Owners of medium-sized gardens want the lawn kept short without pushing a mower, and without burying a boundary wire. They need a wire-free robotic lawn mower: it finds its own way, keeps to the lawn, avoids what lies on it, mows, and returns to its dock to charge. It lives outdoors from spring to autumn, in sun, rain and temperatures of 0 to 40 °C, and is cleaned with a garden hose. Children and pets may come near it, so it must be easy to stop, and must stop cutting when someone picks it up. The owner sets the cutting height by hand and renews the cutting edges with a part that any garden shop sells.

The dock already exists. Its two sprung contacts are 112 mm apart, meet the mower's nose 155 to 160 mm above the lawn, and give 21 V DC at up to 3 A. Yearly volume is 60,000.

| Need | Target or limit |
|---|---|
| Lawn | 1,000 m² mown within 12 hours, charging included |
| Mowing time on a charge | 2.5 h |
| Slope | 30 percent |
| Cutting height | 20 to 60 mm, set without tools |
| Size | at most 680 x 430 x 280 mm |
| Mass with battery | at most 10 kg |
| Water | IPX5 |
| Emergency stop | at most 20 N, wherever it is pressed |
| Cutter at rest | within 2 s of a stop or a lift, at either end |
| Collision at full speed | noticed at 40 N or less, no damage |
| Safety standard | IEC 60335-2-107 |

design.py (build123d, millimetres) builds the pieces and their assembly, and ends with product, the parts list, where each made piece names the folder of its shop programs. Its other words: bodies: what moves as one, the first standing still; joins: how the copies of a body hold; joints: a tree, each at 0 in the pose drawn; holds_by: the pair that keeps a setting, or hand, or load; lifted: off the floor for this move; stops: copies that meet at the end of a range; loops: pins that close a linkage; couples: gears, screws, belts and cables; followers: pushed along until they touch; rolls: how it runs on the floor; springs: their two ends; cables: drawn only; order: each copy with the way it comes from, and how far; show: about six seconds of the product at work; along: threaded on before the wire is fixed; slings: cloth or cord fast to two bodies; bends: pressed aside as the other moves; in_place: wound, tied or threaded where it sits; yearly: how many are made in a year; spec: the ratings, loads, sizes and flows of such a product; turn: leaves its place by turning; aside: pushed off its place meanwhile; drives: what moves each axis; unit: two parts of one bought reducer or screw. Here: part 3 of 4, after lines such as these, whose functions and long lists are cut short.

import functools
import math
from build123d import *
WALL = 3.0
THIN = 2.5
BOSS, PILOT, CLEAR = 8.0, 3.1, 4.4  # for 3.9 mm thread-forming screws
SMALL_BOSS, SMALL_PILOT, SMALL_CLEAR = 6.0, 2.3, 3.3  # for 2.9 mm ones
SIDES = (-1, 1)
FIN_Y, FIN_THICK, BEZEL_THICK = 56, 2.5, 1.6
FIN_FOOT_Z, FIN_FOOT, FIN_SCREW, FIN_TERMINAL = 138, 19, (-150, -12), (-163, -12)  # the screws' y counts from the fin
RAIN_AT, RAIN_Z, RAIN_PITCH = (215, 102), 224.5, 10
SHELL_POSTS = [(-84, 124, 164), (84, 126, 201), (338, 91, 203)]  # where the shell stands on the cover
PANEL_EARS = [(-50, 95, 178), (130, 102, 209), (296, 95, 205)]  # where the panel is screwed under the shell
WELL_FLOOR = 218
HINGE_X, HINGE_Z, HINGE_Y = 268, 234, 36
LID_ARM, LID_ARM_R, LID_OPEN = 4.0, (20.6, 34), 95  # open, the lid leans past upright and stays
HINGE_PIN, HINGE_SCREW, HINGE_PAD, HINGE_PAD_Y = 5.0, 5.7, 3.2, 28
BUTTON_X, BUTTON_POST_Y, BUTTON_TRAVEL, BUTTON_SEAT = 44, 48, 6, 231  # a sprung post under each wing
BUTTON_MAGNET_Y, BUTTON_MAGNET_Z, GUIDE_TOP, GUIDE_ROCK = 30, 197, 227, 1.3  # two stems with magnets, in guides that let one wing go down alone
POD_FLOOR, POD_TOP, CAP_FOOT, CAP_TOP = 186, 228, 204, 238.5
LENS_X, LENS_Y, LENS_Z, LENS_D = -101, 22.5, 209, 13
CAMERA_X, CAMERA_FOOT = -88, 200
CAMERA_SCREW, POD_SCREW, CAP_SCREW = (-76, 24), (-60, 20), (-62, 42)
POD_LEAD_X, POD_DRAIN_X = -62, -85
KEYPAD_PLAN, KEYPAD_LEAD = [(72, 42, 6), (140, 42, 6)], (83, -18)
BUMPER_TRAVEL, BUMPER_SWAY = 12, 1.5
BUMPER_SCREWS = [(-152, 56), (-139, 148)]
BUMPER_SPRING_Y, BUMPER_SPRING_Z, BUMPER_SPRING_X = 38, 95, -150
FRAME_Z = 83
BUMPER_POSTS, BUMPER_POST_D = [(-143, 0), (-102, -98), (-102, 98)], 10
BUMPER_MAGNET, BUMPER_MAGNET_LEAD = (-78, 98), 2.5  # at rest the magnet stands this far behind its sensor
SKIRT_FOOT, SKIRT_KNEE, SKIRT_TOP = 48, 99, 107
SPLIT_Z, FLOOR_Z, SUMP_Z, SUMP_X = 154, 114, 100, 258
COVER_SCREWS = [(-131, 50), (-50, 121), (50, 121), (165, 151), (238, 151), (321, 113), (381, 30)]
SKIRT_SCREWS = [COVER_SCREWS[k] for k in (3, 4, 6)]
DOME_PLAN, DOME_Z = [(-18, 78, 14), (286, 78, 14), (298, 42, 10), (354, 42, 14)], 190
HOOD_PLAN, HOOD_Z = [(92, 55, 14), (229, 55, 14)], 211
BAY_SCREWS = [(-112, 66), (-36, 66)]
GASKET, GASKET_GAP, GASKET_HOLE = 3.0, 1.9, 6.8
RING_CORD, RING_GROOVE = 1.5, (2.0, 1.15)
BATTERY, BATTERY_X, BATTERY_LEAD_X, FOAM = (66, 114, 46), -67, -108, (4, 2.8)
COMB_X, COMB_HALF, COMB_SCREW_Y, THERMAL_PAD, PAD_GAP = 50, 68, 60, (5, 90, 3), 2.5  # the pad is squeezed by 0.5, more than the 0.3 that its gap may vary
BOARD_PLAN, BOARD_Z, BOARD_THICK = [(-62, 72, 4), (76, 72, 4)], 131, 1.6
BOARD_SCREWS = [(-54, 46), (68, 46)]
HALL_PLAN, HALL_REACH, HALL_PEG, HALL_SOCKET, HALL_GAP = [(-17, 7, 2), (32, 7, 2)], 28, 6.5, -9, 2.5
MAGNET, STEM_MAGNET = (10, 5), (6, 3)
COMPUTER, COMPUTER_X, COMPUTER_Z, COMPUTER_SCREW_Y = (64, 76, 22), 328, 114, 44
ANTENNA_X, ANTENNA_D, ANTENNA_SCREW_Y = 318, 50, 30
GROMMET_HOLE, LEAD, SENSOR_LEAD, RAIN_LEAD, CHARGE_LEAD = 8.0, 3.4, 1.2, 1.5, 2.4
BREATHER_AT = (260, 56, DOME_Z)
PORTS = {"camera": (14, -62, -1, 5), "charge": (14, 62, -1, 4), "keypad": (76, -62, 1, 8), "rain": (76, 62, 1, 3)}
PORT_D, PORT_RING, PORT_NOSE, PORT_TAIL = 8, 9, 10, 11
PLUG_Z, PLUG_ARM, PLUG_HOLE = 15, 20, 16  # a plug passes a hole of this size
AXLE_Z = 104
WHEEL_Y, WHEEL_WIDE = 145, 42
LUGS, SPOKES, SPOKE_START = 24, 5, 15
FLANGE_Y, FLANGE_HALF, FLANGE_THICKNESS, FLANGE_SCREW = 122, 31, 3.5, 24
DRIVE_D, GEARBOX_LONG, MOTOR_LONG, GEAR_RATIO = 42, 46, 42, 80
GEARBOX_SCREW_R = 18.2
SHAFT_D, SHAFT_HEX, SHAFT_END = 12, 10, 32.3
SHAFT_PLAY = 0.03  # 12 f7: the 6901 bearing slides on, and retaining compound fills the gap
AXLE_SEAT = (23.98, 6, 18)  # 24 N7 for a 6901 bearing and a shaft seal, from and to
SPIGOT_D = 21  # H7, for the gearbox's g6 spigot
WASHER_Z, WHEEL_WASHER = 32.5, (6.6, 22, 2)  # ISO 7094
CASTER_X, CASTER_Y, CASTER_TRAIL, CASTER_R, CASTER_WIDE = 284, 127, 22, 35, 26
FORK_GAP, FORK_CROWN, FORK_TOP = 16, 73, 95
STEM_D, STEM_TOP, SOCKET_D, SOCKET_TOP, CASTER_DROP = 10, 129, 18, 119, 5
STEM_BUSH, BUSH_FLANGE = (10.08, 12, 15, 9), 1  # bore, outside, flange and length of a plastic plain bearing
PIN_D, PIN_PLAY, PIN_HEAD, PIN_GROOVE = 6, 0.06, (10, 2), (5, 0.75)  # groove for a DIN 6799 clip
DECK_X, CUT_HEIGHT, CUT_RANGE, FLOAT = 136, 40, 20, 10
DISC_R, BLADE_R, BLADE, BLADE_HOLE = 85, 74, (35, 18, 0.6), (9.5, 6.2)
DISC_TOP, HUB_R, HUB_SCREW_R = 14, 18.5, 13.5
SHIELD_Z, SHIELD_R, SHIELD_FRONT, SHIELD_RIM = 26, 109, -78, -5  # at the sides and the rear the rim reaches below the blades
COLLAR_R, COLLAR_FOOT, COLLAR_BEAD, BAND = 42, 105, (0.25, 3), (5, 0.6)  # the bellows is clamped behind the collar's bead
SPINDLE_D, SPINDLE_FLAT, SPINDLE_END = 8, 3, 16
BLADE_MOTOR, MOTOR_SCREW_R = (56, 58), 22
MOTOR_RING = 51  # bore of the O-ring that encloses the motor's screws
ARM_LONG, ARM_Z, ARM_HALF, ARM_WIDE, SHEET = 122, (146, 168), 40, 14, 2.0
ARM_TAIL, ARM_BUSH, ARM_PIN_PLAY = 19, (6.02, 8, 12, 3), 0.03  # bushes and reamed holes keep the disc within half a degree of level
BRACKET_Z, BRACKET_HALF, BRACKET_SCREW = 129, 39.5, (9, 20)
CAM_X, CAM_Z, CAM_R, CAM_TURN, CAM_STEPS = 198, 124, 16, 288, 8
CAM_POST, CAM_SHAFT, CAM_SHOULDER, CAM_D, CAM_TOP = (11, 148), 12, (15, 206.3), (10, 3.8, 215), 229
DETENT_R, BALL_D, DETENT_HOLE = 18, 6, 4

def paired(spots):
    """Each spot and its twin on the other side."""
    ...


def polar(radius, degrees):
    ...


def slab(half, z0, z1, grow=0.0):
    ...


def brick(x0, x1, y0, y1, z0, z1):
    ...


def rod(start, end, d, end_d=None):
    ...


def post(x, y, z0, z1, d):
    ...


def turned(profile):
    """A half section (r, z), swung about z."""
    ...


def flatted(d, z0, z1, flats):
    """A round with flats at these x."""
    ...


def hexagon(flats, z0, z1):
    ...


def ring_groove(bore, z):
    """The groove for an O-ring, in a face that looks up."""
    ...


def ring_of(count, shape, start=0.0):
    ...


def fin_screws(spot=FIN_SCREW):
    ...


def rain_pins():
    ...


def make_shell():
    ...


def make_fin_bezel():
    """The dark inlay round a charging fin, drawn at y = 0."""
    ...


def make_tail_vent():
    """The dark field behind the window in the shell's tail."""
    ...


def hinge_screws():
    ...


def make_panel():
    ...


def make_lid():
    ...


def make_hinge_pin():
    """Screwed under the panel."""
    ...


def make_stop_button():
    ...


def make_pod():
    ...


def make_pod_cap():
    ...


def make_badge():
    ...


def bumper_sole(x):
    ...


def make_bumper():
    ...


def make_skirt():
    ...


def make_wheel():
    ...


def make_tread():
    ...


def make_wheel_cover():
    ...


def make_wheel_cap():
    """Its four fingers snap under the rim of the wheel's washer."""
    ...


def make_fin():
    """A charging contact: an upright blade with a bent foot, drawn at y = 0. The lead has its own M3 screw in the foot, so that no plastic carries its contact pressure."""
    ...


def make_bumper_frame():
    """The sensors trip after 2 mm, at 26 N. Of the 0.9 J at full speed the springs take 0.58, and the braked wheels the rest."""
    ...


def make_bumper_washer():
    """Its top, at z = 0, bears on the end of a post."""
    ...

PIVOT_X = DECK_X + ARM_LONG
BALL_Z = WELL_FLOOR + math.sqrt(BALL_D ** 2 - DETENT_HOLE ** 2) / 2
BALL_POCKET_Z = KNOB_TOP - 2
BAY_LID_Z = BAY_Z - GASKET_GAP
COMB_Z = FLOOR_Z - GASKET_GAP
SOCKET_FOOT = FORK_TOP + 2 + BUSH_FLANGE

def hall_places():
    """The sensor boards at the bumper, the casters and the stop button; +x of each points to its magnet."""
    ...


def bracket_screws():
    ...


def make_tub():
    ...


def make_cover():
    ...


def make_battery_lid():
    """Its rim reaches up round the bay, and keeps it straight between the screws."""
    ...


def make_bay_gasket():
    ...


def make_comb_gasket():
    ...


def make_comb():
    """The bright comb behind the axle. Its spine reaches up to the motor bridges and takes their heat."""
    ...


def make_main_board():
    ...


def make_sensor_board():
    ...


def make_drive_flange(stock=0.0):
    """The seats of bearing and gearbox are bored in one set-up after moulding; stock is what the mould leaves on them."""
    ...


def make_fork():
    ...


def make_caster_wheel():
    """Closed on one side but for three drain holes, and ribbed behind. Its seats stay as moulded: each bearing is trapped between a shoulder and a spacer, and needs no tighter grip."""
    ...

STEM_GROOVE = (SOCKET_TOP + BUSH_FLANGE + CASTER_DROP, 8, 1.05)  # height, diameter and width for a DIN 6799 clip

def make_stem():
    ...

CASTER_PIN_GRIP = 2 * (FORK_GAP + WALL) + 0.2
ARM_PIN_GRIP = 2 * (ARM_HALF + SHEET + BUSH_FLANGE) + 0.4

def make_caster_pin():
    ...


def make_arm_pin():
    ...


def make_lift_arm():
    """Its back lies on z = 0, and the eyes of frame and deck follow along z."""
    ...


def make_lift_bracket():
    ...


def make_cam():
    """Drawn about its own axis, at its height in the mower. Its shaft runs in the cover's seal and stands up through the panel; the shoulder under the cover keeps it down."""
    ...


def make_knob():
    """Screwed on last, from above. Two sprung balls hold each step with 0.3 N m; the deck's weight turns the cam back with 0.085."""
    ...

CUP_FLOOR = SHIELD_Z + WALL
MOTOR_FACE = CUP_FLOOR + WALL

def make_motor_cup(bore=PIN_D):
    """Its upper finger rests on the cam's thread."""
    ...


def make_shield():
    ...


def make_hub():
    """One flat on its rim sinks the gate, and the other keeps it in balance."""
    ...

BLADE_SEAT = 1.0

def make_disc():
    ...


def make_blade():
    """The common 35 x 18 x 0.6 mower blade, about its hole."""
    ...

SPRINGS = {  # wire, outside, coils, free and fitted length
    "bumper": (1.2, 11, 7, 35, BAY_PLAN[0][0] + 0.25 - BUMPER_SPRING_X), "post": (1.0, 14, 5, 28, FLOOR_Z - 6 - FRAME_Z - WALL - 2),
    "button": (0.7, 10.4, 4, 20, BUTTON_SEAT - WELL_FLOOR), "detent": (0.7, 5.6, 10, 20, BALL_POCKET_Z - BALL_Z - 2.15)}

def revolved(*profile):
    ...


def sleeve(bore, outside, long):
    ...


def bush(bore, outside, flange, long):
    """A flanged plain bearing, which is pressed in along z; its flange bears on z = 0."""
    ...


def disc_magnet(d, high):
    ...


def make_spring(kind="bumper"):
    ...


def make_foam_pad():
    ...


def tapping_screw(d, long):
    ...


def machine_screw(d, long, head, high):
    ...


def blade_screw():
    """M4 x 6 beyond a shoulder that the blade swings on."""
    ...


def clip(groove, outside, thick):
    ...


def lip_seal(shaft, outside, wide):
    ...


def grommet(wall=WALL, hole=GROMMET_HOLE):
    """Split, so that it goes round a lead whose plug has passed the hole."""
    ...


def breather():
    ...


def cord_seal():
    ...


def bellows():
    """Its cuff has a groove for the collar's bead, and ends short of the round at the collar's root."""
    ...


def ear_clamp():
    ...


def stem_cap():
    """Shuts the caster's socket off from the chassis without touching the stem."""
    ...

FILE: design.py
def gearbox():
    with BuildPart() as ring:
        add(revolved((5, -GEARBOX_LONG), (DRIVE_D / 2, -GEARBOX_LONG), (DRIVE_D / 2, 0), (SPIGOT_D / 2 - 0.005, 0), (SPIGOT_D / 2 - 0.005, 1.6), (SPIGOT_D / 2 - 0.4, 2), (6.05, 2), (6.05, -8), (17, -8), (17, 3 - GEARBOX_LONG), (5, 3 - GEARBOX_LONG)))
        add(ring_of(4, post(GEARBOX_SCREW_R, 0, -7, 0, 3)), mode=Mode.SUBTRACT)
    return ring.part


def gearbox_output():
    shoulder, end = WHEEL_Y - FLANGE_Y + 1, WHEEL_Y - FLANGE_Y + SHAFT_END
    with BuildPart() as output:
        add([post(0, 0, 3.2 - GEARBOX_LONG, -8.1, 33.6), post(0, 0, -9, shoulder, SHAFT_D - SHAFT_PLAY), hexagon(SHAFT_HEX, shoulder, end)])
        add([post(0, 0, end - 17, end, 6), post(0, 0, -GEARBOX_LONG, 12 - GEARBOX_LONG, 8.4)], mode=Mode.SUBTRACT)
    return output.part


def wheel_stator():
    back = -GEARBOX_LONG - MOTOR_LONG
    return revolved((0, back), (DRIVE_D / 2, back), (DRIVE_D / 2, -GEARBOX_LONG), (2.55, -GEARBOX_LONG), (2.55, -GEARBOX_LONG - 5), (11, -GEARBOX_LONG - 5), (11, back + 8), (2.55, back + 8), (2.55, back + 2), (0, back + 2))


def wheel_rotor():
    back = -GEARBOX_LONG - MOTOR_LONG
    return revolved((0, back + 2.1), (2.5, back + 2.1), (2.5, back + 8.1), (10.6, back + 8.1), (10.6, -GEARBOX_LONG - 5.1), (2.5, -GEARBOX_LONG - 5.1), (2.5, 2 - GEARBOX_LONG), (4, 2 - GEARBOX_LONG), (4, 11.5 - GEARBOX_LONG), (0, 11.5 - GEARBOX_LONG))


def blade_stator():
    r, top = BLADE_MOTOR[0] / 2, MOTOR_FACE + BLADE_MOTOR[1]
    with BuildPart() as stator:
        add(revolved((4.05, MOTOR_FACE - 2), (10, MOTOR_FACE - 2), (10, MOTOR_FACE), (r, MOTOR_FACE), (r, top - 2), (r - 2, top), (0, top), (0, top - 3), (4.05, top - 3), (4.05, top - 11), (15, top - 11), (15, MOTOR_FACE + 9), (4.05, MOTOR_FACE + 9)))
        add(ring_of(6, post(MOTOR_SCREW_R, 0, MOTOR_FACE, MOTOR_FACE + 9, 4)), mode=Mode.SUBTRACT)
    return stator.part


def blade_rotor():
    top = MOTOR_FACE + BLADE_MOTOR[1]
    with BuildPart() as rotor:
        add([post(0, 0, MOTOR_FACE - 2.5, top - 3.1, SPINDLE_D), post(0, 0, MOTOR_FACE + 9.1, top - 11.1, 29), flatted(SPINDLE_D, SPINDLE_END, MOTOR_FACE - 2.5, (SPINDLE_FLAT,))])
        add(post(0, 0, SPINDLE_END, SPINDLE_END + 9, 4), mode=Mode.SUBTRACT)
    return rotor.part


def battery():
    long, wide, high = BATTERY
    with BuildPart() as pack:
        Box(long, wide, high, align=(Align.CENTER, Align.CENTER, Align.MIN))
        fillet(pack.edges().filter_by(Axis.Y), 5)
        add(brick(BATTERY_LEAD_X - BATTERY_X - 4, 0, -6, 6, 10, 24))
    return pack.part


def eared(body, ear_y):
    """A module with two flat ears for its screws."""
    with BuildPart() as module:
        add([body, slab([(-6, ear_y + 5, 4), (6, ear_y + 5, 4)], 0, 2.5)])
        add([post(0, side * ear_y, 0, 3, CLEAR) for side in SIDES], mode=Mode.SUBTRACT)
    return module.part


def computer():
    long, wide, high = COMPUTER
    case = slab([(-long / 2, wide / 2, 4), (long / 2, wide / 2, 4)], 0, high)
    return eared(case.fuse(*(brick(-long / 2 + 3, long / 2 - 3, y - 1, y + 1, high, high + 8) for _, y in paired([(0, 9), (0, 16), (0, 23), (0, 30)]))), COMPUTER_SCREW_Y)


def antenna():
    r = ANTENNA_D / 2
    return eared(turned([(0, 0), (r, 0), (r, 11), (r - 5, 16), (0, 16)]), ANTENNA_SCREW_Y).cut(post(0, 0, 0, 3, 14))


def camera():
    with BuildPart() as bar:
        add([brick(CAMERA_X - 3, CAMERA_X + 8, -30, 30, CAMERA_FOOT, LENS_Z + 9), brick(CAMERA_X, CAMERA_SCREW[0] + 4, -28, 28, CAMERA_FOOT, CAMERA_FOOT + 2)])
        add([rod((CAMERA_X, side * LENS_Y, LENS_Z), (LENS_X + 1.5, side * LENS_Y, LENS_Z), LENS_D) for side in SIDES])
        add([post(x, y, CAMERA_FOOT, CAMERA_FOOT + 2, SMALL_CLEAR) for x, y in paired([CAMERA_SCREW])], mode=Mode.SUBTRACT)
    return bar.part


def lens():
    return revolved((0, 0), (5.2, 0), (5.2, 0.8), (3.8, 1.6), (2, 2.1), (0, 2.3))


def keypad():
    with BuildPart() as foil:
        add(slab(KEYPAD_PLAN, 0, 1))
        add([*(post(98, y, 1, 1.6, 12) for y in (-27, -9, 9, 27)), *(post(124, y, 1, 1.3, 4) for y in (-18, 0, 18))])
    return foil.part


def ring_terminal():
    with BuildPart() as lug:
        add([post(0, 0, -0.8, 0, 6.5), brick(0, 6, -1.8, 1.8, -0.8, 0), rod((5, 0, -2), (11, 0, -2), 3.8)])
        add(post(0, 0, -1, 0, 3.2), mode=Mode.SUBTRACT)
    return lug.part


def port():
    """A panel socket that goes through the cover from inside; z = 0 is the cover's top."""
    r = PORT_D / 2
    with BuildPart() as socket:
        add(revolved((0, -PORT_TAIL), (r, -PORT_TAIL), (r, -WALL - 3), (7, -WALL - 3), (7, -WALL), (r, -WALL), (r, PORT_NOSE - 0.5), (r - 0.5, PORT_NOSE), (2.6, PORT_NOSE), (2.6, 3), (0, 3)))
        add(ring_groove(PORT_RING, -WALL), mode=Mode.SUBTRACT)
    return socket.part


def port_plug():
    with BuildPart() as plug:
        add([post(0, 0, PORT_NOSE - 5, PORT_NOSE + 1, 10), post(0, 0, PORT_NOSE, PLUG_Z + 4.5, 9), rod((0, 0, PLUG_Z), (PLUG_ARM, 0, PLUG_Z), 8, 6.5)])
        add(post(0, 0, 0, PORT_NOSE, PORT_D), mode=Mode.SUBTRACT)
    return plug.part


# ---- Places

OUTWARD = {-1: Rot(90, 0, 0), 1: Rot(-90, 0, 0)}  # turns z to the left or the right
FROM_BELOW = Rot(180, 0, 0)
DECK = Pos(DECK_X, 0, CUT_HEIGHT)
DRIVES = [Pos(0, side * FLANGE_Y, AXLE_Z) * OUTWARD[side] for side in SIDES]
WHEELS = [Pos(0, side * WHEEL_Y, AXLE_Z) * OUTWARD[side] * Rot(0, 0, SPOKE_START) for side in SIDES]
CASTERS = [Pos(CASTER_X, side * CASTER_Y) for side in SIDES]
CASTER_AXLES = [caster * Pos(CASTER_TRAIL, 0, CASTER_R) * OUTWARD[-side] for caster, side in zip(CASTERS, SIDES)]
ARM_PINS = [Pos(x, -ARM_PIN_GRIP / 2, z) * OUTWARD[1] for x in (PIVOT_X, DECK_X) for z in ARM_Z]
BLADES = [DECK * Rot(0, 0, turn) * Pos(BLADE_R, 0) for turn in (0, 120, 240)]
PORT_PLACES = {name: Pos(x, y, DOME_Z) * Rot(0, 0, 90 - 90 * way) for name, (x, y, way, _) in PORTS.items()}
TERMINALS = [Pos(x, y, z - FIN_THICK) * Rot(0, 0, side * 50) for (x, y, z), side in zip(fin_screws(FIN_TERMINAL), SIDES)]
BOARD_TOP = BOARD_Z + BOARD_THICK
BATTERY_Z = FLOOR_Z - FOAM[1] - BATTERY[2]
SOCKETS = {"battery": (-50, -16), "charge": (-50, 16), "left motor": (24, -32), "blade motor": (24, 0), "right motor": (24, 32), "left stop": (-3, -30), "right stop": (-3, 30),
           "keypad": (70, -20), "computer": (70, 22), "rain": (70, 60), "left bump": (-24, -65), "right bump": (-24, 65), "left lift": (42, -65), "right lift": (42, 65)}


def downward(spots, z):
    return [Pos(x, y, z) for x, y, *_ in spots]


def upward(spots, z=None):
    return [Pos(spot[0], spot[1], spot[2] if z is None else z) * FROM_BELOW for spot in spots]


def round_about(place, radius, count, z, start=0):
    return [place * Pos(*polar(radius, start + k * 360 / count), z) for k in range(count)]


if __name__ == "__main__":
    screw, small_screw = tapping_screw(3.9, 13), tapping_screw(2.9, 9.5)
    m4x8, insert, magnet = machine_screw(4, 8, 7.6, 2.2), revolved((2, -6), (2.5, -6), (2.5, 0), (2, 0)), disc_magnet(*MAGNET)
    fin, hinge_pin, flange, sensor_board, arm, arm_pin, blade = make_fin(), make_hinge_pin(), make_drive_flange(), make_sensor_board(), make_lift_arm(), make_arm_pin(), make_blade()
    wheel, tread, wheel_cover, wheel_cap = make_wheel(), make_tread(), make_wheel_cover(), make_wheel_cap()
    fork, caster_wheel, stem, caster_pin, bumper_washer = make_fork(), make_caster_wheel(), make_stem(), make_caster_pin(), make_bumper_washer()
    fin_bezel, pin_clip = make_fin_bezel(), clip(5, 11, 0.7)
    caster_bearings = [axle * Pos(0, 0, z) for axle in CASTER_AXLES for z in (-CASTER_WIDE / 2, CASTER_WIDE / 2 - 5)]
    assembly = Compound(children=[
        make_tub(),  # Tub-1
        make_cover(),  # Chassis cover-1
        cord_seal(),  # Cord seal-1
        *[place * screw for place in downward(paired(COVER_SCREWS), SPLIT_Z + WALL)],  # Cover screw
        Pos(ANTENNA_X, 0, DOME_Z) * grommet(),  # Cover grommet-1
        PORT_PLACES["camera"] * port(),  # Camera socket-1
        PORT_PLACES["camera"] * port_plug(),  # Camera plug-1
        PORT_PLACES["charge"] * port(),  # Charge socket-1
        PORT_PLACES["charge"] * port_plug(),  # Charge plug-1
        PORT_PLACES["keypad"] * port(),  # Keypad socket-1

        PORT_PLACES["keypad"] * port_plug(),  # Keypad plug-1
        PORT_PLACES["rain"] * port(),  # Rain socket-1
        PORT_PLACES["rain"] * port_plug(),  # Rain plug-1
        *[place * Pos(0, 0, -WALL - RING_GROOVE[1] / 2) * Torus((PORT_RING + RING_CORD) / 2, RING_CORD / 2) for place in PORT_PLACES.values()],  # Socket O-ring
        *[place * hexagon(13, 0, 4).cut(post(0, 0, 0, 4, PORT_D)) for place in PORT_PLACES.values()],  # Socket nut
        Pos(*BREATHER_AT) * breather(),  # Breather-1
        make_shell(),  # Shell-1
        make_tail_vent(),  # Tail vent-1
        *[place * screw for place in upward([(x, y, z - WALL) for x, y, z in paired(SHELL_POSTS)])],  # Shell screw
        *[Pos(0, side * FIN_Y) * fin for side in SIDES],  # Charging fin
        *[Pos(0, side * FIN_Y) * fin_bezel for side in SIDES],  # Fin bezel
        *[place * ring_terminal() for place in TERMINALS],  # Ring terminal
        *[place * Pos(0, 0, -1.3) * sleeve(3.2, 7, 0.5) for place in TERMINALS],  # Terminal washer
        *[place * Pos(0, 0, -1.3) * FROM_BELOW * machine_screw(3, 6, 5.6, 2.4) for place in TERMINALS],  # Terminal screw
        *[place * screw for place in upward(fin_screws(), FIN_FOOT_Z - FIN_THICK)],  # Fin screw
        *[place * tapping_screw(2.9, 13) for place in downward(rain_pins(), RAIN_Z)],  # Rain electrode
        *[place * sleeve(2.9, 4, 7.5) for place in downward(rain_pins(), RAIN_Z - 16)],  # Rain terminal
        make_panel(),  # Top panel-1
        *[place * screw for place in upward(paired(PANEL_EARS))],  # Panel screw
        make_lid(),  # Lid-1
        *[Pos(HINGE_X, side * HINGE_PAD_Y, HINGE_Z) * Rot(0, 0, 90 - side * 90) * hinge_pin for side in SIDES],  # Hinge pin
        *[place * small_screw for place in upward(hinge_screws(), HINGE_Z - HINGE_PAD)],  # Hinge screw
        Pos(0, 0, WELL_FLOOR) * keypad(),  # Keypad-1
        make_stop_button(),  # Stop button-1
        *[place * make_spring("button") for place in downward(paired([(BUTTON_X, BUTTON_POST_Y)]), WELL_FLOOR)],  # Button spring
        *[place * sleeve(4.3, 12, 1) for place in downward(paired([(BUTTON_X, BUTTON_POST_Y)]), WELL_FLOOR - THIN - 1)],  # Button washer
        *[place * screw for place in upward(paired([(BUTTON_X, BUTTON_POST_Y)]), WELL_FLOOR - THIN - 1)],  # Button screw
        *[place * magnet for place in downward(paired([(BUTTON_X, BUTTON_MAGNET_Y)]), BUTTON_MAGNET_Z)],  # Button magnet
        make_pod(),  # Pod-1
        make_pod_cap(),  # Pod cap-1
        Pos(0, 0, CAP_TOP - 1) * make_badge(),  # Badge plate-1
        camera(),  # Stereo camera-1
        *[Pos(LENS_X + 1.5, side * LENS_Y, LENS_Z) * Rot(0, -90, 0) * lens() for side in SIDES],  # Lens
        *[place * small_screw for place in downward(paired([CAMERA_SCREW]), CAMERA_FOOT + 2)],  # Camera screw
        *[place * small_screw for place in upward(paired([CAP_SCREW]), POD_TOP - 4)],  # Cap screw
        *[place * screw for place in upward(paired([POD_SCREW]), POD_FLOOR - THIN)],  # Pod screw
        Pos(POD_LEAD_X, 0, POD_FLOOR + THIN) * grommet(THIN, PLUG_HOLE),  # Pod grommet-1
        make_skirt(),  # Skirt-1
        *[place * screw for place in upward(paired(SKIRT_SCREWS), SKIRT_TOP - THIN)],  # Skirt screw
        make_bumper(),  # Bumper-1
        make_bumper_frame(),  # Bumper frame-1
        *[place * screw for place in upward([(x, y, bumper_sole(x)) for x, y in paired(BUMPER_SCREWS)])],  # Bumper screw
        *[place * magnet for place in downward(paired([BUMPER_MAGNET]), FLOOR_Z - 1 - MAGNET[1])],  # Bumper magnet
        *[Pos(BUMPER_SPRING_X, side * BUMPER_SPRING_Y, BUMPER_SPRING_Z) * Rot(0, 90, 0) * make_spring("bumper") for side in SIDES],  # Bumper spring
        Pos(*BUMPER_POSTS[0], FRAME_Z + WALL) * sleeve(10.5, 20, 2),  # Post washer-1
        Pos(*BUMPER_POSTS[0], FRAME_Z + WALL + 2) * make_spring("post"),  # Post spring-1
        *[place * bumper_washer for place in downward(BUMPER_POSTS, FRAME_Z)],  # Bumper washer
        *[place * screw for place in upward(BUMPER_POSTS, FRAME_Z - THIN)],  # Mount screw
        Pos(BATTERY_X, 0, BATTERY_Z) * battery(),  # Battery-1
        Pos(BATTERY_X, 0, BATTERY_Z + BATTERY[2]) * make_foam_pad(),  # Foam pad-1
        Pos(0, 0, BAY_LID_Z - (GASKET - GASKET_GAP) / 2) * make_bay_gasket(),  # Bay gasket-1
        make_battery_lid(),  # Battery lid-1
        *[place * screw for place in upward(paired(BAY_SCREWS), BAY_LID_Z - THIN)],  # Battery lid screw
        make_comb(),  # Comb-1
        Pos(0, 0, COMB_Z - (GASKET - GASKET_GAP) / 2) * make_comb_gasket(),  # Comb gasket-1
        Pos(COMB_X, 0, BOARD_Z - THERMAL_PAD[2] / 2) * Box(*THERMAL_PAD),  # Thermal pad-1
        *[place * screw for place in upward(paired([(COMB_X, COMB_SCREW_Y)]), COMB_Z - WALL)],  # Comb screw
        Pos(0, 0, BOARD_Z) * make_main_board(),  # Main board-1
        *[place * small_screw for place in downward(paired(BOARD_SCREWS), BOARD_TOP)],  # Board screw
        *[place * sensor_board for place in hall_places()],  # Sensor board
        *[place * Pos(0, 0, BOARD_THICK) * small_screw for place in hall_places()],  # Sensor screw
        Pos(COMPUTER_X, 0, COMPUTER_Z) * computer(),  # Navigation computer-1
        *[place * screw for place in downward(paired([(COMPUTER_X, COMPUTER_SCREW_Y)]), COMPUTER_Z + 2.5)],  # Computer screw
        Pos(ANTENNA_X, 0, DOME_Z) * antenna(),  # Satellite antenna-1
        *[place * screw for place in downward(paired([(ANTENNA_X, ANTENNA_SCREW_Y)]), DOME_Z + 2.5)],  # Antenna screw
        *[place * flange for place in DRIVES],  # Drive flange
        *[place * gearbox() for place in DRIVES],  # Gearbox
        *[place * Rot(0, 0, SPOKE_START) * gearbox_output() for place in DRIVES],  # Gearbox output
        *[place * wheel_stator() for place in DRIVES],  # Wheel motor stator
        *[place * wheel_rotor() for place in DRIVES],  # Wheel motor rotor
        *[place * machine_screw(3, 8, 5.6, 2.4) for drive in DRIVES for place in round_about(drive, GEARBOX_SCREW_R, 4, FLANGE_THICKNESS)],  # Gearbox screw
        *[place * Pos(0, 0, AXLE_SEAT[1]) * sleeve(16, 24, 6) for place in DRIVES],  # Axle bearing outer ring
        *[place * Pos(0, 0, AXLE_SEAT[1]) * sleeve(SHAFT_D, 15.8, 6) for place in DRIVES],  # Axle bearing inner ring
        *[place * Pos(0, 0, 12.5) * lip_seal(SHAFT_D, 24.2, 5) for place in DRIVES],  # Axle seal
        *[place * Pos(0, 0, 0.75) * Torus(25, 1) for place in DRIVES],  # Flange O-ring
        *[place * screw for drive in DRIVES for place in round_about(drive, math.sqrt(2) * FLANGE_SCREW, 4, FLANGE_THICKNESS, 45)],  # Flange screw
        *[place * wheel for place in WHEELS],  # Wheel
        *[place * tread for place in WHEELS],  # Tread
        *[place * wheel_cover for place in WHEELS],  # Wheel cover
        *[place * Pos(0, 0, WASHER_Z) * sleeve(*WHEEL_WASHER) for place in WHEELS],  # Wheel washer
        *[place * Pos(0, 0, WASHER_Z + WHEEL_WASHER[2]) * machine_screw(6, 16, 10.5, 3.3) for place in WHEELS],  # Wheel screw
        *[place * wheel_cap for place in WHEELS],  # Wheel cap
        *[place * fork for place in CASTERS],  # Caster fork
        *[place * stem for place in CASTERS],  # Caster stem
        *[place * Pos(0, 0, FORK_TOP) * sleeve(10.5, 20, 2) for place in CASTERS],  # Thrust washer
        *[place * Pos(0, 0, STEM_GROOVE[0]) * Rot(0, 0, 90) * clip(8, 16, 1) for place in CASTERS],  # Stem clip
        *[place * Pos(0, 0, STEM_TOP) * disc_magnet(*STEM_MAGNET) for place in CASTERS],  # Stem magnet
        *[place * stem_cap() for place in CASTERS],  # Stem cap
        *[place * end * bush(*STEM_BUSH) for place in CASTERS for end in (Pos(0, 0, SOCKET_FOOT), Pos(0, 0, SOCKET_TOP) * FROM_BELOW)],  # Stem bush
        *[place * caster_wheel for place in CASTER_AXLES],  # Caster wheel
        *[place * sleeve(9.1, 15, 5) for place in caster_bearings],  # Caster bearing outer ring
        *[place * sleeve(PIN_D, 8.9, 5) for place in caster_bearings],  # Caster bearing inner ring
        *[axle * Pos(0, 0, z) * sleeve(6.1, 8.6, 2.8) for axle in CASTER_AXLES for z in (-CASTER_WIDE / 2 - 2.8, CASTER_WIDE / 2)],  # Caster spacer
        *[axle * Pos(0, 0, -FORK_GAP - WALL) * caster_pin for axle in CASTER_AXLES],  # Caster pin
        *[axle * Pos(0, 0, CASTER_PIN_GRIP - FORK_GAP - WALL) * Rot(0, 0, 90) * pin_clip for axle in CASTER_AXLES],  # Caster clip
        Pos(PIVOT_X, 0, BRACKET_Z) * make_lift_bracket(),  # Lift bracket-1
        *[place * screw for place in downward(bracket_screws(), BRACKET_Z + SHEET)],  # Bracket screw
        *[Pos(PIVOT_X + ARM_TAIL + SHEET, 0, z) * Rot(0, -90, 0) * arm for z in ARM_Z],  # Lift arm
        *[Pos(x, side * (ARM_HALF + SHEET), z) * OUTWARD[-side] * bush(*ARM_BUSH) for z in ARM_Z for side in SIDES for x in (PIVOT_X, DECK_X)],  # Arm bush
        *[place * arm_pin for place in ARM_PINS],  # Arm pin
        *[place * Pos(0, 0, ARM_PIN_GRIP) * Rot(0, 0, 90) * pin_clip for place in ARM_PINS],  # Arm clip
        Pos(CAM_X, 0) * make_cam(),  # Height cam-1
        Pos(CAM_X, 0) * make_knob(),  # Height knob-1
        Pos(CAM_X, 0, CAM_TOP + THIN) * screw,  # Knob screw-1
        Pos(CAM_X, 0, HOOD_Z - 3) * lip_seal(CAM_SHAFT, 22.2, 4),  # Knob seal-1
        *[Pos(CAM_X + side * DETENT_R, 0, BALL_Z) * Sphere(BALL_D / 2) for side in SIDES],  # Detent ball
        *[Pos(CAM_X + side * DETENT_R, 0, BALL_POCKET_Z) * FROM_BELOW * make_spring("detent") for side in SIDES],  # Detent spring
        DECK * make_motor_cup(),  # Motor cup-1
        DECK * blade_stator(),  # Blade motor stator-1
        DECK * blade_rotor(),  # Blade motor rotor-1
        DECK * Pos(0, 0, MOTOR_FACE - RING_GROOVE[1] / 2) * Torus((MOTOR_RING + RING_CORD) / 2, RING_CORD / 2),  # Motor O-ring-1
        *[place * FROM_BELOW * machine_screw(4, 10, 7.6, 2.2) for place in round_about(DECK, MOTOR_SCREW_R, 3, CUP_FLOOR, 60)],  # Motor screw
        DECK * Pos(0, 0, CUP_FLOOR) * bellows(),  # Bellows-1
        Pos(DECK_X, 0, COLLAR_FOOT + COLLAR_BEAD[1] + 0.3) * ear_clamp(),  # Bellows clamp-1
        DECK * make_shield(),  # Deck shield-1
        *[place * FROM_BELOW * machine_screw(4, 12, 7.6, 2.2) for place in round_about(DECK, MOTOR_SCREW_R, 3, SHIELD_Z)],  # Shield screw
        DECK * make_hub(),  # Disc hub-1
        *[place * insert for place in round_about(DECK, HUB_SCREW_R, 3, DISC_TOP + 6)],  # Hub insert
        DECK * Pos(0, 0, DISC_TOP) * FROM_BELOW * m4x8,  # Hub screw-1
        DECK * make_disc(),  # Cutting disc-1
        *[place * FROM_BELOW * m4x8 for place in round_about(DECK, HUB_SCREW_R, 3, DISC_TOP - WALL)],  # Disc screw
        *[place * Pos(0, 0, BLADE_SEAT + 6) * insert for place in BLADES],  # Blade insert
        *[place * blade for place in BLADES],  # Blade
        *[place * Pos(0, 0, BLADE_SEAT) * FROM_BELOW * blade_screw() for place in BLADES],  # Blade screw
    ])


# ---- The product

SILVER, BLACK, GLOSS, GREY = "#a2a4a8 paint", "#2a2b2d plastic", "#18191b plastic", "#3c3e42 plastic"
GEAR_MOTOR = "brushless planetary gearbox motor 42 mm, 18 V 30 W, 3400 rpm, 80:1, with Hall sensors"
SPINDLE_MOTOR = "brushless motor 56 mm, 18 V 60 W, 2500 rpm, with Hall sensors, two 608 bearings and a shaft seal"
STEREO = "stereo camera module, 45 mm base, 5 V 1 W, IP67"
UP, DOWN, FORE, AFT = [0, 0, 1], [0, 0, -1], [-1, 0, 0], [1, 0, 0]
HANDS = list(zip((1, 2), SIDES, ("left", "right")))


def made(folder, material, finish, **more):
    return {"folder": folder, "material": material, "finish": finish, **more}


def bought(name, material, finish, grams, **more):
    return {"bought": name, "material": material, "finish": finish, "grams": grams, **more}


def tapped(d, pitch, spots, z0, z1, male=False):
    return [{"male": male, "d": d, "pitch": pitch, "from": [x, y, z0], "to": [x, y, z1]} for x, y in spots]


def copies(name, last, first=1):
    return [f"{name}-{k}" for k in range(first, last + 1)]


def put(names, way=None, travel=30):
    return {"put": [names] if isinstance(names, str) else names, **({"from": way, "travel": travel} if way else {})}


def lead(d, finish, *spots):
    """A cable through spots (x, y, z), each with its direction and body if it has its own; else it runs on from its neighbours, on the frame."""
    through = []
    for k, spot in enumerate(spots):
        here, before, after = (Vector(spots[min(max(j, 0), len(spots) - 1)][:3]) for j in (k, k - 1, k + 1))
        way = spot[3] if len(spot) > 3 and spot[3] else sum((step.normalized() for step in (here - before, after - here) if step.length), Vector()).normalized()
        through.append([spot[4] if len(spot) > 4 else "frame", list(spot[:3]), list(way)])
    return {"d": d, "finish": finish, "through": through}


def socket(name, high=1, shift=0):
    return (SOCKETS[name][0], SOCKETS[name][1] + shift, BOARD_TOP + high, DOWN)


def sensor_leads(k, name, side, *between):
    """3.3 V, signal and ground, 2 mm apart in their plugs. Side is 0 where the main board's socket stands upright."""
    place, (x, y) = hall_places()[k], SOCKETS[name]
    for core, colour in zip((-1, 0, 1), ("red rubber", "white rubber", "black rubber")):
        mouth, beyond = ((place * Pos(HALL_SOCKET - reach, 2 * core, BOARD_THICK + 2.5)).position for reach in (3, 4))
        ends = [(x + 2 * core, y + side * out, BOARD_TOP + 2.5, [0, -side, 0]) for out in (8, 3)] if side else [(x + 2 * core, y, BOARD_TOP + high, DOWN) for high in (12, 1)]
        yield lead(SENSOR_LEAD, colour, (*mouth, list(beyond - mouth)), *((bx, by, bz + core * SENSOR_LEAD, *way) for bx, by, bz, *way in between), *ends)


def hairpin(start, bend, y, top, low):
    """Slack: from the x of start out to that of bend at one height, and back at the other."""
    out, back = (AFT, FORE) if bend > start else (FORE, AFT)
    return (start, y, top, out), (bend, y, top, out), (bend + out[0] * (top - low) / 2, y, (top + low) / 2, DOWN), (bend, y, low, back)


def port_tail(name):
    return *PORTS[name][:2], DOME_Z - PORT_TAIL, DOWN


def into_plug(name, shift=0):
    x, y, way, _ = PORTS[name]
    return [(x + way * reach, y + shift, DOME_Z + PLUG_Z, [-way, 0, 0]) for reach in (PLUG_ARM + 5, PLUG_ARM)]


def drive_steps(n, side, hand):
    out, back = [0, side, 0], [0, -side, 0]
    # The bearing is pressed into the bare flange, so that no press force goes through the gearbox.
    return [{"group": f"{hand} flange", "steps": [put(f"Drive flange-{n}"), put([f"Axle bearing outer ring-{n}", f"Axle bearing inner ring-{n}"], out)]},
        {"group": f"{hand} drive", "steps": [
            put([f"Gearbox-{n}", f"Gearbox output-{n}", f"Wheel motor stator-{n}", f"Wheel motor rotor-{n}"]), put(f"@{hand} flange", out, 60),
            put(copies("Gearbox screw", 4 * n, 4 * n - 3), out), put(f"Axle seal-{n}", out, 50), put(f"Flange O-ring-{n}", back, 100)]},
        put(f"@{hand} drive", out, 100), put(copies("Flange screw", 4 * n, 4 * n - 3), out)]


def caster_steps(n, side, hand):
    out, back = [0, side, 0], [0, -side, 0]
    return [{"group": f"{hand} caster wheel", "steps": [
        put(f"Caster wheel-{n}"), *(step for k, way in ((2 * n - 1, out), (2 * n, back)) for step in (put([f"Caster bearing outer ring-{k}", f"Caster bearing inner ring-{k}"], way), put(f"Caster spacer-{k}", way)))]},
        {"group": f"{hand} caster", "steps": [
            put(f"Caster stem-{n}"), put(f"Caster fork-{n}", DOWN), put(f"Thrust washer-{n}", UP, 45), put(f"@{hand} caster wheel", DOWN, 60), put(f"Caster pin-{n}", out, 50), put(f"Caster clip-{n}", AFT, 15)]},
        put(f"Stem bush-{2 * n - 1}", DOWN), put(f"Stem bush-{2 * n}", UP, 50), put(f"@{hand} caster", DOWN, 70), {"put": [f"Stem clip-{n}"], "path": [[14, 0, 0], [0, 0, 50]]}, put(f"Stem magnet-{n}", UP, 40), put(f"Stem cap-{n}", UP, 55)]


def wheel_steps(n, side, hand):
    out = [0, side, 0]
    return [{"group": f"{hand} wheel", "steps": [put(f"Wheel-{n}"), {"put": [f"Tread-{n}"], "in_place": "poured"}]}, put(f"@{hand} wheel", out, 60),
            *(put(f"{name}-{n}", out) for name in ("Wheel cover", "Wheel washer", "Wheel screw", "Wheel cap"))]


FASTENERS = {
    "TAPPING 3.9x13": ["Cover screw", "Shell screw", "Fin screw", "Panel screw", "Button screw", "Pod screw", "Skirt screw", "Bumper screw", "Mount screw", "Battery lid screw", "Comb screw",
                       "Computer screw", "Antenna screw", "Flange screw", "Bracket screw", "Knob screw"],
    "TAPPING 2.9x13": ["Rain electrode"], "TAPPING 2.9x9.5": ["Hinge screw", "Camera screw", "Cap screw", "Board screw", "Sensor screw"],
    "ISO7380 M4x8": ["Hub screw", "Disc screw"], "ISO7380 M4x10": ["Motor screw"], "ISO7380 M4x12": ["Shield screw"], "ISO7380 M6x16": ["Wheel screw"],
    "ISO7045 M3x6": ["Terminal screw"], "DIN137 M3": ["Terminal washer"], "ISO4035 M8x1": ["Socket nut"],
    "ISO7089 M10": ["Post washer"], "DIN6799 5": ["Caster clip", "Arm clip"], "DIN6799 8": ["Stem clip"], "BALL 6": ["Detent ball"]}
STANDARD = {
    "NYLON M10": ["Thrust washer"], "INSERT M4x6": ["Hub insert", "Blade insert"], "MAGNET 10x5": ["Button magnet", "Bumper magnet"], "MAGNET 6x3": ["Stem magnet"],
    "ORING 48x2": ["Flange O-ring"], "ORING 51x1.5": ["Motor O-ring"], "ORING 9x1.5": ["Socket O-ring"], "BEARING 6901": ["Axle bearing outer ring", "Axle bearing inner ring"]}
PORT_SOCKETS, PORT_PLUGS = ([f"{name.capitalize()} {half}-1" for name in PORTS] for half in ("socket", "plug"))
COVER_LIFT, TOP_LIFT = 100, 130  # the leads are long enough for these
ARM_SWING = [math.degrees(math.asin(rise / ARM_LONG)) for rise in (-CUT_RANGE, CUT_RANGE + FLOAT)]

product = {
    "name": "Wire-free robotic lawn mower",
    "yearly": 60000,
    "pieces": {
        "Tub": made("tub", "PC-ABS", GREY), "Chassis cover": made("cover", "PC-ABS", GREY), "Shell": made("shell", "ASA", SILVER), "Tail vent": made("tail_vent", "ASA", GLOSS),
        "Top panel": made("panel", "ASA", GLOSS), "Lid": made("lid", "ASA", GLOSS), "Hinge pin": made("hinge_pin", "PA6-GF30", BLACK), "Stop button": made("stop_button", "ASA", "#ee4440 plastic"),
        "Pod": made("pod", "ASA", "#0c0c0e plastic"), "Pod cap": made("pod_cap", "ASA", SILVER), "Badge plate": made("badge", "PC", "#323335 plastic"),
        "Charging fin": made("fin", "brass C260", "nickel"), "Fin bezel": made("fin_bezel", "ASA", "#5a5b5e plastic"), "Skirt": made("skirt", "PP", BLACK), "Bumper": made("bumper", "PP", BLACK),
        "Bumper frame": made("bumper_frame", "PA6-GF30", GREY), "Bumper washer": made("bumper_washer", "PA6", GREY),
        "Battery lid": made("battery_lid", "PC-ABS", GREY), "Bay gasket": made("bay_gasket", "foam", "black foam"), "Foam pad": made("foam_pad", "foam", "dark grey foam"),
        "Comb": made("comb", "aluminium A380", "aluminium"), "Comb gasket": made("comb_gasket", "foam", "black foam"),
        "Main board": made("main_board", "FR4", "green"), "Sensor board": made("sensor_board", "FR4", "green"),
        "Drive flange": made("drive_flange", "PA6-GF30", "#d8401e plastic"), "Wheel": made("wheel", "PP", "#ec6a32 plastic"), "Tread": made("tread", "TPE", "#252628 rubber"),
        "Wheel cover": made("wheel_cover", "ASA", BLACK), "Wheel cap": made("wheel_cap", "PP", BLACK),
        "Caster fork": made("fork", "PA6-GF30", BLACK), "Caster wheel": made("caster_wheel", "PP", GREY), "Caster stem": made("stem", "stainless steel 304", "stainless steel"),
        "Caster pin": made("caster_pin", "stainless steel 304", "stainless steel"), "Arm pin": made("arm_pin", "cold-heading steel C10C", "zinc steel"),
        "Lift bracket": made("lift_bracket", "galvanised steel DX51D", "zinc steel"), "Lift arm": made("lift_arm", "galvanised steel DX51D", "zinc steel"),
        "Height cam": made("cam", "acetal (POM)", "white plastic"), "Height knob": made("knob", "ASA", BLACK),
        "Motor cup": made("motor_cup", "PA6-GF30", BLACK), "Deck shield": made("shield", "PP-GF30", BLACK), "Disc hub": made("hub", "PA6-GF30", BLACK),
        "Cutting disc": made("disc", "PA6-GF30", GREY), "Blade": made("blade", "stainless steel 420", "stainless steel"),
        **{f"{kind.capitalize()} spring": made(f"{kind}_spring", "stainless steel 304", "stainless steel") for kind in SPRINGS},
        **{name: {"bought": size, "finish": "stainless steel"} for size, names in FASTENERS.items() for name in names},
        **{name: {"bought": size} for size, names in STANDARD.items() for name in names},
        **{f"Caster bearing {ring} ring": bought("sealed ball bearing 696-2RS, 6 x 15 x 5", "stainless steel", "stainless steel", grams) for ring, grams in (("outer", 2.7), ("inner", 1.2))},
        "Button washer": bought("large washer ISO 7093 M4, 4.3 x 12 x 1", "stainless steel", "stainless steel", 0.8),
        "Arm bush": bought("flanged plastic plain bearing 6 x 8 x 3", "acetal (POM)", "#d8cfa8 plastic", 0.2), "Stem bush": bought("flanged plastic plain bearing 10 x 12 x 9", "acetal (POM)", "#d8cfa8 plastic", 0.6),
        **{f"{name.capitalize()} socket": bought(f"sealed panel socket M8, {poles} poles, keyed, IP67, with lead and board plug", "brass", "nickel", 9, threads=tapped(PORT_D, 1, [(0, 0)], 0, PORT_NOSE, True))
           for name, (*_, poles) in PORTS.items()},
        **{f"{name.capitalize()} plug": bought(f"angled cable plug M8, {poles} poles, keyed, IP67, with coupling nut", "plastic", BLACK, 6, threads=tapped(PORT_D, 1, [(0, 0)], PORT_NOSE - 5, PORT_NOSE))
           for name, (*_, poles) in PORTS.items()},
        "Wheel washer": bought("large washer ISO 7094 M6, 6.6 x 22 x 2", "stainless steel", "stainless steel", 5.4),
        "Gearbox": bought(GEAR_MOTOR, "steel", "steel", 190, threads=tapped(3, 0.5, [polar(GEARBOX_SCREW_R, 90 * k) for k in range(4)], 0, -7)),
        "Gearbox output": bought(GEAR_MOTOR, "steel", "steel", 150, threads=tapped(6, 1, [(0, 0)], WHEEL_Y - FLANGE_Y + SHAFT_END, WHEEL_Y - FLANGE_Y + SHAFT_END - 17)),
        "Wheel motor stator": bought(GEAR_MOTOR, "steel", "blackened steel", 200), "Wheel motor rotor": bought(GEAR_MOTOR, "steel", "steel", 70),
        "Blade motor stator": bought(SPINDLE_MOTOR, "aluminium", "aluminium", 400, threads=tapped(4, 0.7, [polar(MOTOR_SCREW_R, 60 * k) for k in range(6)], MOTOR_FACE, MOTOR_FACE + 9)),
        "Blade motor rotor": bought(SPINDLE_MOTOR, "steel", "steel", 170, threads=tapped(4, 0.7, [(0, 0)], SPINDLE_END, SPINDLE_END + 9)),
        "Gearbox screw": bought("sealing pan head screw M3 x 8, with an O-ring under its head and a locking patch", "stainless steel", "stainless steel", 0.7, threads=tapped(3, 0.5, [(0, 0)], 0, -8, True)),
        "Blade screw": bought("mower blade shoulder screw M4 x 6, with a locking patch", "stainless steel", "stainless steel", 2, threads=tapped(4, 0.7, [(0, 0)], 0, -6, True)),
        "Battery": bought("lithium-ion battery pack 18 V 6 Ah, 5S2P, with protection board, thermistor and socket", "plastic", "#2a5caa plastic", 620),
        "Navigation computer": bought("vision computer module 5 TOPS with RTK receiver, Wi-Fi and LoRa, 5 V 6 W", "aluminium", "aluminium", 150),
        "Satellite antenna": bought("dual-band RTK GNSS antenna 50 mm", "plastic", "white plastic", 60),
        "Stereo camera": bought(STEREO, "aluminium", BLACK, 30), "Lens": bought(STEREO, "glass", "#4a6cc8 plastic", 1),
        "Keypad": bought("membrane keypad, 4 keys and 3 lamps, self-adhesive", "PET", GREY, 8),
        "Ring terminal": bought("tinned crimp ring terminal M3", "brass", "tin", 1), "Caster spacer": bought("spacer sleeve 6.1 x 8.6 x 2.8", "stainless steel", "stainless steel", 0.6),
        "Breather": bought("push-in breather plug 8 with PTFE membrane", "silicone", "white rubber", 1),
        "Cord seal": bought("sponge cord seal 3 mm, joined to a ring", "foam", "#d8d8d0 foam", 5), "Thermal pad": bought("thermal pad 90 x 5 x 3, 3 W/mK", "silicone", "#7fa6d0 rubber", 1),
        "Bellows": bought("EPDM bellows 83 x 45 with a flange of 55 bore, 40 Shore, wall 0.9", "rubber EPDM", "black rubber", 24),
        "Bellows clamp": bought("stepless ear clamp 87, band 5 x 0.6", "stainless steel", "stainless steel", 7, flexible=True),
        "Rain terminal": bought("crimp sleeve 2.9", "brass", "brass", 0.4),
        "Axle seal": bought("shaft seal 12 x 24 x 5", "rubber NBR", "black rubber", 3), "Stem cap": bought("round end cap 17.5 x 23", "rubber EPDM", "black rubber", 2),
        "Knob seal": bought("shaft seal 12 x 22 x 4", "rubber NBR", "black rubber", 2),
        "Cover grommet": bought("split cable grommet 8 x 3.2", "rubber EPDM", "black rubber", 1), "Pod grommet": bought("split cable grommet 16 x 3.2", "rubber EPDM", "black rubber", 2),
    },
    "bodies": {
        "frame": ["Tub-1"],
        **{f"{hand} wheel": [f"{name}-{n}" for name in ("Wheel", "Tread", "Wheel cover", "Wheel washer", "Wheel screw", "Wheel cap", "Gearbox output", "Axle bearing inner ring")] for n, _, hand in HANDS},
        **{f"{hand} rotor": [f"Wheel motor rotor-{n}"] for n, _, hand in HANDS},
        **{f"{hand} fork": [*(f"{name}-{n}" for name in ("Caster fork", "Caster stem", "Thrust washer", "Stem clip", "Stem magnet", "Caster pin", "Caster clip")),
                            *copies("Caster spacer", 2 * n, 2 * n - 1), *copies("Caster bearing inner ring", 2 * n, 2 * n - 1)] for n, _, hand in HANDS},
        **{f"{hand} caster": [f"Caster wheel-{n}", *copies("Caster bearing outer ring", 2 * n, 2 * n - 1)] for n, _, hand in HANDS},
        "knob": ["Height knob-1", "Height cam-1", "Knob screw-1"], "ball 1": ["Detent ball-1"], "ball 2": ["Detent ball-2"],
        "lower arm": ["Lift arm-1", *copies("Arm bush", 4)], "upper arm": ["Lift arm-2", *copies("Arm bush", 8, 5)],
        "deck": ["Motor cup-1", "Blade motor stator-1", "Deck shield-1", "Motor O-ring-1", *copies("Motor screw", 3), *copies("Shield screw", 3), *copies("Arm pin", 4, 3), *copies("Arm clip", 4, 3)],
        "disc": ["Cutting disc-1", "Disc hub-1", "Blade motor rotor-1", "Hub screw-1", *(copy for name in ("Hub insert", "Disc screw", "Blade insert", "Blade screw") for copy in copies(name, 3))],
        **{f"blade {n}": [f"Blade-{n}"] for n in (1, 2, 3)},
        "bumper": ["Bumper-1", "Bumper frame-1", *copies("Bumper screw", 4), *copies("Bumper magnet", 2)],
        "lid": ["Lid-1"], "button": ["Stop button-1", *copies("Button magnet", 2), *copies("Button washer", 2), *copies("Button screw", 2)],
    },
    "joins": [
        ["Tail vent-1", "Shell-1", "glue"], ["Badge plate-1", "Pod cap-1", "glue"], ["Keypad-1", "Top panel-1", "glue"], ["Foam pad-1", "Battery-1", "glue"], ["Thermal pad-1", "Comb-1", "glue"],
        ["Knob seal-1", "Chassis cover-1", "press"], ["Breather-1", "Chassis cover-1", "press"], ["Cover grommet-1", "Chassis cover-1", "press"], ["Pod grommet-1", "Pod-1", "press"],
        ["Bellows clamp-1", "Bellows-1", "clamp"], ["Bellows-1", "Tub-1", "clamp"], *([copy, "Tub-1", "press"] for copy in copies("Stem bush", 4)),
        # Screws that turn or shake are set with thread-locking compound.
        ["Hub screw-1", "Blade motor rotor-1", "glue"], *([f"Disc screw-{n}", f"Hub insert-{n}", "glue"] for n in (1, 2, 3)),
        *([copy, "Blade motor stator-1", "glue"] for copy in (*copies("Motor screw", 3), *copies("Shield screw", 3))), *([f"Wheel screw-{n}", f"Gearbox output-{n}", "glue"] for n in (1, 2)),
        *([copy, "Disc hub-1", "press"] for copy in copies("Hub insert", 3)), *([copy, "Cutting disc-1", "press"] for copy in copies("Blade insert", 3)),
        *(join for n in (1, 2) for join in (
            [f"Fin bezel-{n}", "Shell-1", "glue"], [f"Button magnet-{n}", "Stop button-1", "glue"], [f"Bumper magnet-{n}", "Bumper frame-1", "glue"], [f"Tread-{n}", f"Wheel-{n}", "overmould"], [f"Wheel cap-{n}", f"Wheel washer-{n}", "snap"],
            [f"Axle bearing outer ring-{n}", f"Drive flange-{n}", "press"], [f"Axle bearing inner ring-{n}", f"Gearbox output-{n}", "glue"], [f"Axle seal-{n}", f"Drive flange-{n}", "press"],
            [f"Caster fork-{n}", f"Caster stem-{n}", "overmould"], [f"Stem magnet-{n}", f"Caster stem-{n}", "glue"], [f"Stem cap-{n}", "Tub-1", "press"],
            [f"Rain terminal-{n}", f"Rain electrode-{n}", "crimp"], *([copy, f"Lift arm-{n}", "press"] for copy in copies("Arm bush", 4 * n, 4 * n - 3)),
            *([copy, f"Caster wheel-{n}", "press"] for copy in copies("Caster bearing outer ring", 2 * n, 2 * n - 1)))),
    ],
    "joints": [
        *(joint for n, side, hand in HANDS for joint in (
            {"name": f"{hand} wheel", "type": "hinge", "on": "frame", "moves": f"{hand} wheel", "at": [0, side * WHEEL_Y, AXLE_Z], "axis": [0, -1, 0]},
            {"name": f"{hand} rotor", "type": "hinge", "on": "frame", "moves": f"{hand} rotor", "at": [0, side * (FLANGE_Y - GEARBOX_LONG), AXLE_Z], "axis": [0, -1, 0]},
            {"name": f"{hand} swivel", "type": "turn-slide", "on": "frame", "moves": f"{hand} fork", "at": [CASTER_X, side * CASTER_Y, SUMP_Z], "axis": UP,
             "range": {"slide": [-CASTER_DROP, 0]}, "holds_by": "load", "lifted": True},
            {"name": f"{hand} caster", "type": "hinge", "on": f"{hand} fork", "moves": f"{hand} caster", "at": [CASTER_X + CASTER_TRAIL, side * CASTER_Y, CASTER_R], "axis": [0, -1, 0]})),
        {"name": "height", "type": "hinge", "on": "frame", "moves": "knob", "at": [CAM_X, 0, CAM_Z], "axis": DOWN, "range": [-CAM_TURN / 2, CAM_TURN / 2], "holds_by": ["Detent ball-1", "Top panel-1"]},
        *({"name": f"detent {n}", "type": "slide", "on": "knob", "moves": f"ball {n}", "at": [CAM_X + side * DETENT_R, 0, BALL_Z], "axis": UP, "range": [0, 1]} for n, side, _ in HANDS),
        {"name": "lift", "type": "hinge", "on": "frame", "moves": "lower arm", "at": [PIVOT_X, 0, ARM_Z[0]], "axis": [0, 1, 0], "range": ARM_SWING},
        {"name": "upper arm", "type": "hinge", "on": "frame", "moves": "upper arm", "at": [PIVOT_X, 0, ARM_Z[1]], "axis": [0, 1, 0]},
        {"name": "deck", "type": "hinge", "on": "lower arm", "moves": "deck", "at": [DECK_X, 0, ARM_Z[0]], "axis": [0, 1, 0]},
        {"name": "spindle", "type": "hinge", "on": "deck", "moves": "disc", "at": [DECK_X, 0, CUT_HEIGHT + MOTOR_FACE], "axis": DOWN},
        *({"name": f"blade {n}", "type": "hinge", "on": "disc", "moves": f"blade {n}", "at": list(place.position), "axis": UP} for n, place in enumerate(BLADES, 1)),
        {"name": "bumper", "type": "slide", "on": "frame", "moves": "bumper", "at": [*BUMPER_POSTS[0], FRAME_Z], "axis": AFT, "range": [0, BUMPER_TRAVEL]},
        {"name": "lid", "type": "hinge", "on": "frame", "moves": "lid", "at": [HINGE_X, 0, HINGE_Z], "axis": [0, 1, 0], "range": [0, LID_OPEN], "holds_by": "hand"},
        {"name": "stop", "type": "slide", "on": "frame", "moves": "button", "at": [BUTTON_X, 0, WELL_FLOOR], "axis": DOWN, "range": [0, BUTTON_TRAVEL]},
    ],

    "stops": [
        *({"joint": "height", "at": side * CAM_TURN / 2, "between": ["Height knob-1", "Top panel-1"]} for side in SIDES),
        *({"joint": f"{hand} swivel.slide", "at": at, "between": [f"{name}-{n}", f"Stem bush-{k}"]} for n, _, hand in HANDS for at, name, k in ((0, "Thrust washer", 2 * n - 1), (-CASTER_DROP, "Stem clip", 2 * n))),
        *({"joint": "bumper", "at": at, "between": ["Bumper frame-1", "Tub-1"]} for at in (0, BUMPER_TRAVEL)),
        *({"joint": "lid", "at": at, "between": ["Lid-1", "Top panel-1"]} for at in (0, LID_OPEN)),
        {"joint": "stop", "at": 0, "between": ["Button washer-1", "Top panel-1"]}, {"joint": "stop", "at": BUTTON_TRAVEL, "between": ["Stop button-1", "Top panel-1"]},
    ],
    "loops": [{"between": ["upper arm", "deck"], "at": [DECK_X, 0, ARM_Z[1]], "axis": [0, 1, 0]}],
    "couples": [
        *({"follows": f"{hand} rotor", "drive": f"{hand} wheel", "ratio": GEAR_RATIO, "between": [f"Wheel motor rotor-{n}", f"Gearbox output-{n}"], "unit": True} for n, _, hand in HANDS),
        {"follows": "lift", "drive": "height", "ratio": -2 * ARM_SWING[0] / CAM_TURN, "between": ["Motor cup-1", "Height cam-1"]},
    ],
    "followers": [{"joint": f"detent {n}", "between": [f"Detent ball-{n}", "Top panel-1"], "toward": -1} for n in (1, 2)],
    "springs": [
        *({"copy": f"Bumper spring-{n}", "from": ["bumper", [BUMPER_SPRING_X, side * BUMPER_SPRING_Y, BUMPER_SPRING_Z]], "to": ["frame", [BUMPER_SPRING_X + SPRINGS["bumper"][4], side * BUMPER_SPRING_Y, BUMPER_SPRING_Z]]} for n, side, _ in HANDS),
        *({"copy": f"Button spring-{n}", "from": ["frame", [BUTTON_X, side * BUTTON_POST_Y, WELL_FLOOR]], "to": ["button", [BUTTON_X, side * BUTTON_POST_Y, BUTTON_SEAT]]} for n, side, _ in HANDS),
        *({"copy": f"Detent spring-{n}", "from": ["knob", [CAM_X + side * DETENT_R, 0, BALL_POCKET_Z]], "to": [f"ball {n}", [CAM_X + side * DETENT_R, 0, BALL_POCKET_Z - SPRINGS["detent"][4]]]} for n, side, _ in HANDS),
    ],
    "slings": [["Bellows-1", "frame", "deck"]],
    "bends": [["Bellows-1", "Cutting disc-1"]],
    "rolls": {"along": FORE, "wheels": [*([f"{hand} wheel", f"Tread-{n}"] for n, _, hand in HANDS), *([f"{hand} caster", f"Caster wheel-{n}"] for n, _, hand in HANDS)]},
    # 30 W at 3400 rpm through 80:1 would give 4.7 N m; the gearbox is rated lower. A 17 degree slope asks 1.8 N m of each wheel, and speeding up 0.2 more.
    # The disc's 60 W at 2500 rpm are 0.23 N m.
    "drives": [
        *({"joint": f"{hand} wheel", "by": [f"Wheel motor stator-{n}", f"Wheel motor rotor-{n}"], "rated": 2.5, "peak": 5, "speed": 250} for n, _, hand in HANDS),
        {"joint": "spindle", "by": ["Blade motor stator-1", "Blade motor rotor-1"], "rated": 0.2, "peak": 0.3, "speed": 15000},
    ],
    # Rails: the pack gives 18 V, 10 A at most, through fuse F1. The dock's supply charges it with 21 V, 3 A, through the fins, J2, F2, a shunt and the switch Q16,
    #   which the controller closes only between 0 and 45 C and until the pack is full.
    #   VM, 18 V: switched by Q1, feeds the bridges: 2 A peak for each wheel, and 5.4 A for the blade, whose comparator cuts it at 5.9. 12 V, 20 mA from U9: the blade's gate drivers.
    #   5 V, 2 A from U4: computer, camera, buzzer and the motors' Hall sensors. 3.3 V, 0.2 A from U5: controller and sensors.
    #   The keypad's first key, or the dock, wakes U4; the controller then holds it on.
    # Left wheel: bridge U1, socket J3. Blade: drivers U10 to U12 with Q20 to Q25, J4. Right wheel: U3, J5. Each lead has three phases and five Hall wires.
    # The stop button has two sensors, on J6 and J14. Either one outside its window (a press, a lost magnet, any broken core) clears the latch U13, which opens Q1,
    #   disables the bridges and shorts each motor's phases, whatever the controller does: the disc stands within a second. Only a new start from the keys sets the latch again.
    # Bumper sensors: J7, J8. Lift sensors: J9, J10; a raised nose has no sensor yet, and the tilt sensor U8 and both wheels running light may miss it. Keypad: J11. Rain pins: J12.
    # The buzzer BZ1 sounds before the blades start, and for faults. The computer hangs on J13; the camera's and the antenna's leads end on the computer.
    "cables": [
        # the pack's lead has a loop in the tub, and slides out through its hole, so that the pack is plugged below its bay
        lead(5, "black rubber", (BATTERY_LEAD_X, 0, BATTERY_Z + 24, UP), (BATTERY_LEAD_X, 0, FLOOR_Z + 6, UP), *((BATTERY_LEAD_X, y, 140, [0, -1, 0]) for y in (-20, -40)), (-88, -60, 144, AFT),
             (SOCKETS["battery"][0], -33, 161, [0, 1, 0]), socket("battery", 11), socket("battery")),
        *(lead(5, "black rubber", (0, side * (FLANGE_Y - GEARBOX_LONG - MOTOR_LONG), AXLE_Z - 4, [0, -side, 0]), (0, side * 6, 126, UP), (0, side * 6, 143, UP), (12, side * 19, 163), socket(f"{hand} motor", 12), socket(f"{hand} motor"))
          for _, side, hand in HANDS),
        lead(5, "black rubber", (DECK_X - 16, 0, CUT_HEIGHT + MOTOR_FACE + BLADE_MOTOR[1], UP, "deck"), (DECK_X - 34, 0, 148, FORE, "deck"), (44, 0, 163, FORE), socket("blade motor", 10), socket("blade motor")),
        *(core for n, side, hand in HANDS for core in sensor_leads(n - 1, f"{hand} bump", side, (-33, side * 96, FLOOR_Z + 12), (-26, side * 88, 133))),
        *(core for n, side, hand in HANDS for core in sensor_leads(n + 1, f"{hand} lift", side, (268, side * 76, 138, FORE), (100, side * 88, 128, FORE), (55, side * 88, 134, FORE))),
        lead(4, "black rubber", (COMPUTER_X - 24, COMPUTER[1] / 2, COMPUTER_Z + 11, [0, 1, 0]), (280, 58, 130, FORE), (150, 53, 138, FORE), (100, 48, 154), (80, 32, 160), socket("computer", 12), socket("computer")),
        # under the cover, with slack for COVER_LIFT
        *(core for n, side, hand in HANDS for core in sensor_leads(n + 3, f"{hand} stop", 0, (-7, side * 39, 176), *hairpin(3, 50, side * 47, 172, 156), (12, side * 44, 156))),
        lead(LEAD, "grey rubber", port_tail("keypad"), *hairpin(88, 132, -62, 167, 143), (104, -60, 145), (81, -40, 156), socket("keypad", 8), socket("keypad")),
        lead(LEAD, "blue rubber", port_tail("rain"), *hairpin(88, 132, 62, 167, 143), (108, 62, 145), (82, 61, 157, FORE), socket("rain", 12), socket("rain")),
        lead(LEAD, "red rubber", port_tail("charge"), *hairpin(26, 46, 62, 167, 144), (-14, 60, 148), (-40, 33, 157), socket("charge", 9), socket("charge")),
        lead(LEAD, "black rubber", port_tail("camera"), *hairpin(2, 1, -62, 167, 144), (60, -72, 146), (150, -68, 138), (280, -58, 130, AFT), (COMPUTER_X - 24, -COMPUTER[1] / 2, COMPUTER_Z + 11, [0, 1, 0])),
        lead(LEAD, "black rubber", (ANTENNA_X, 0, DOME_Z + 3, DOWN), (ANTENNA_X, 0, DOME_Z - 6, DOWN), (327, 11, 170), (344, -2, 167), (326, -22, 165), (298, -14, 163), (296, 12, 161), (312, 12, 158),
             (ANTENNA_X, 0, COMPUTER_Z + COMPUTER[2] + 5, DOWN), (ANTENNA_X, 0, COMPUTER_Z + COMPUTER[2], DOWN)),
        # under the top, with slack for TOP_LIFT
        lead(LEAD, "grey rubber", (*KEYPAD_LEAD, WELL_FLOOR, DOWN), (78, -22, 202), (62, -46, 195), (60, -72, 195), (72, -94, 180), (104, -100, 170, AFT), (134, -91, 182), (131, -71, 201), *into_plug("keypad")),
        *(lead(RAIN_LEAD, "blue rubber", (x, y, RAIN_Z - 16, DOWN), (x - 8, y + 2 + side, 184), (180, 106 + side, 170, FORE), (120, 104 + side, 170, FORE), (106, 94 + side, 178), (124, 84 + side, 190), (128, 68 + side, 202),
               *into_plug("rain", side)) for (x, y), side in zip(rain_pins(), SIDES)),
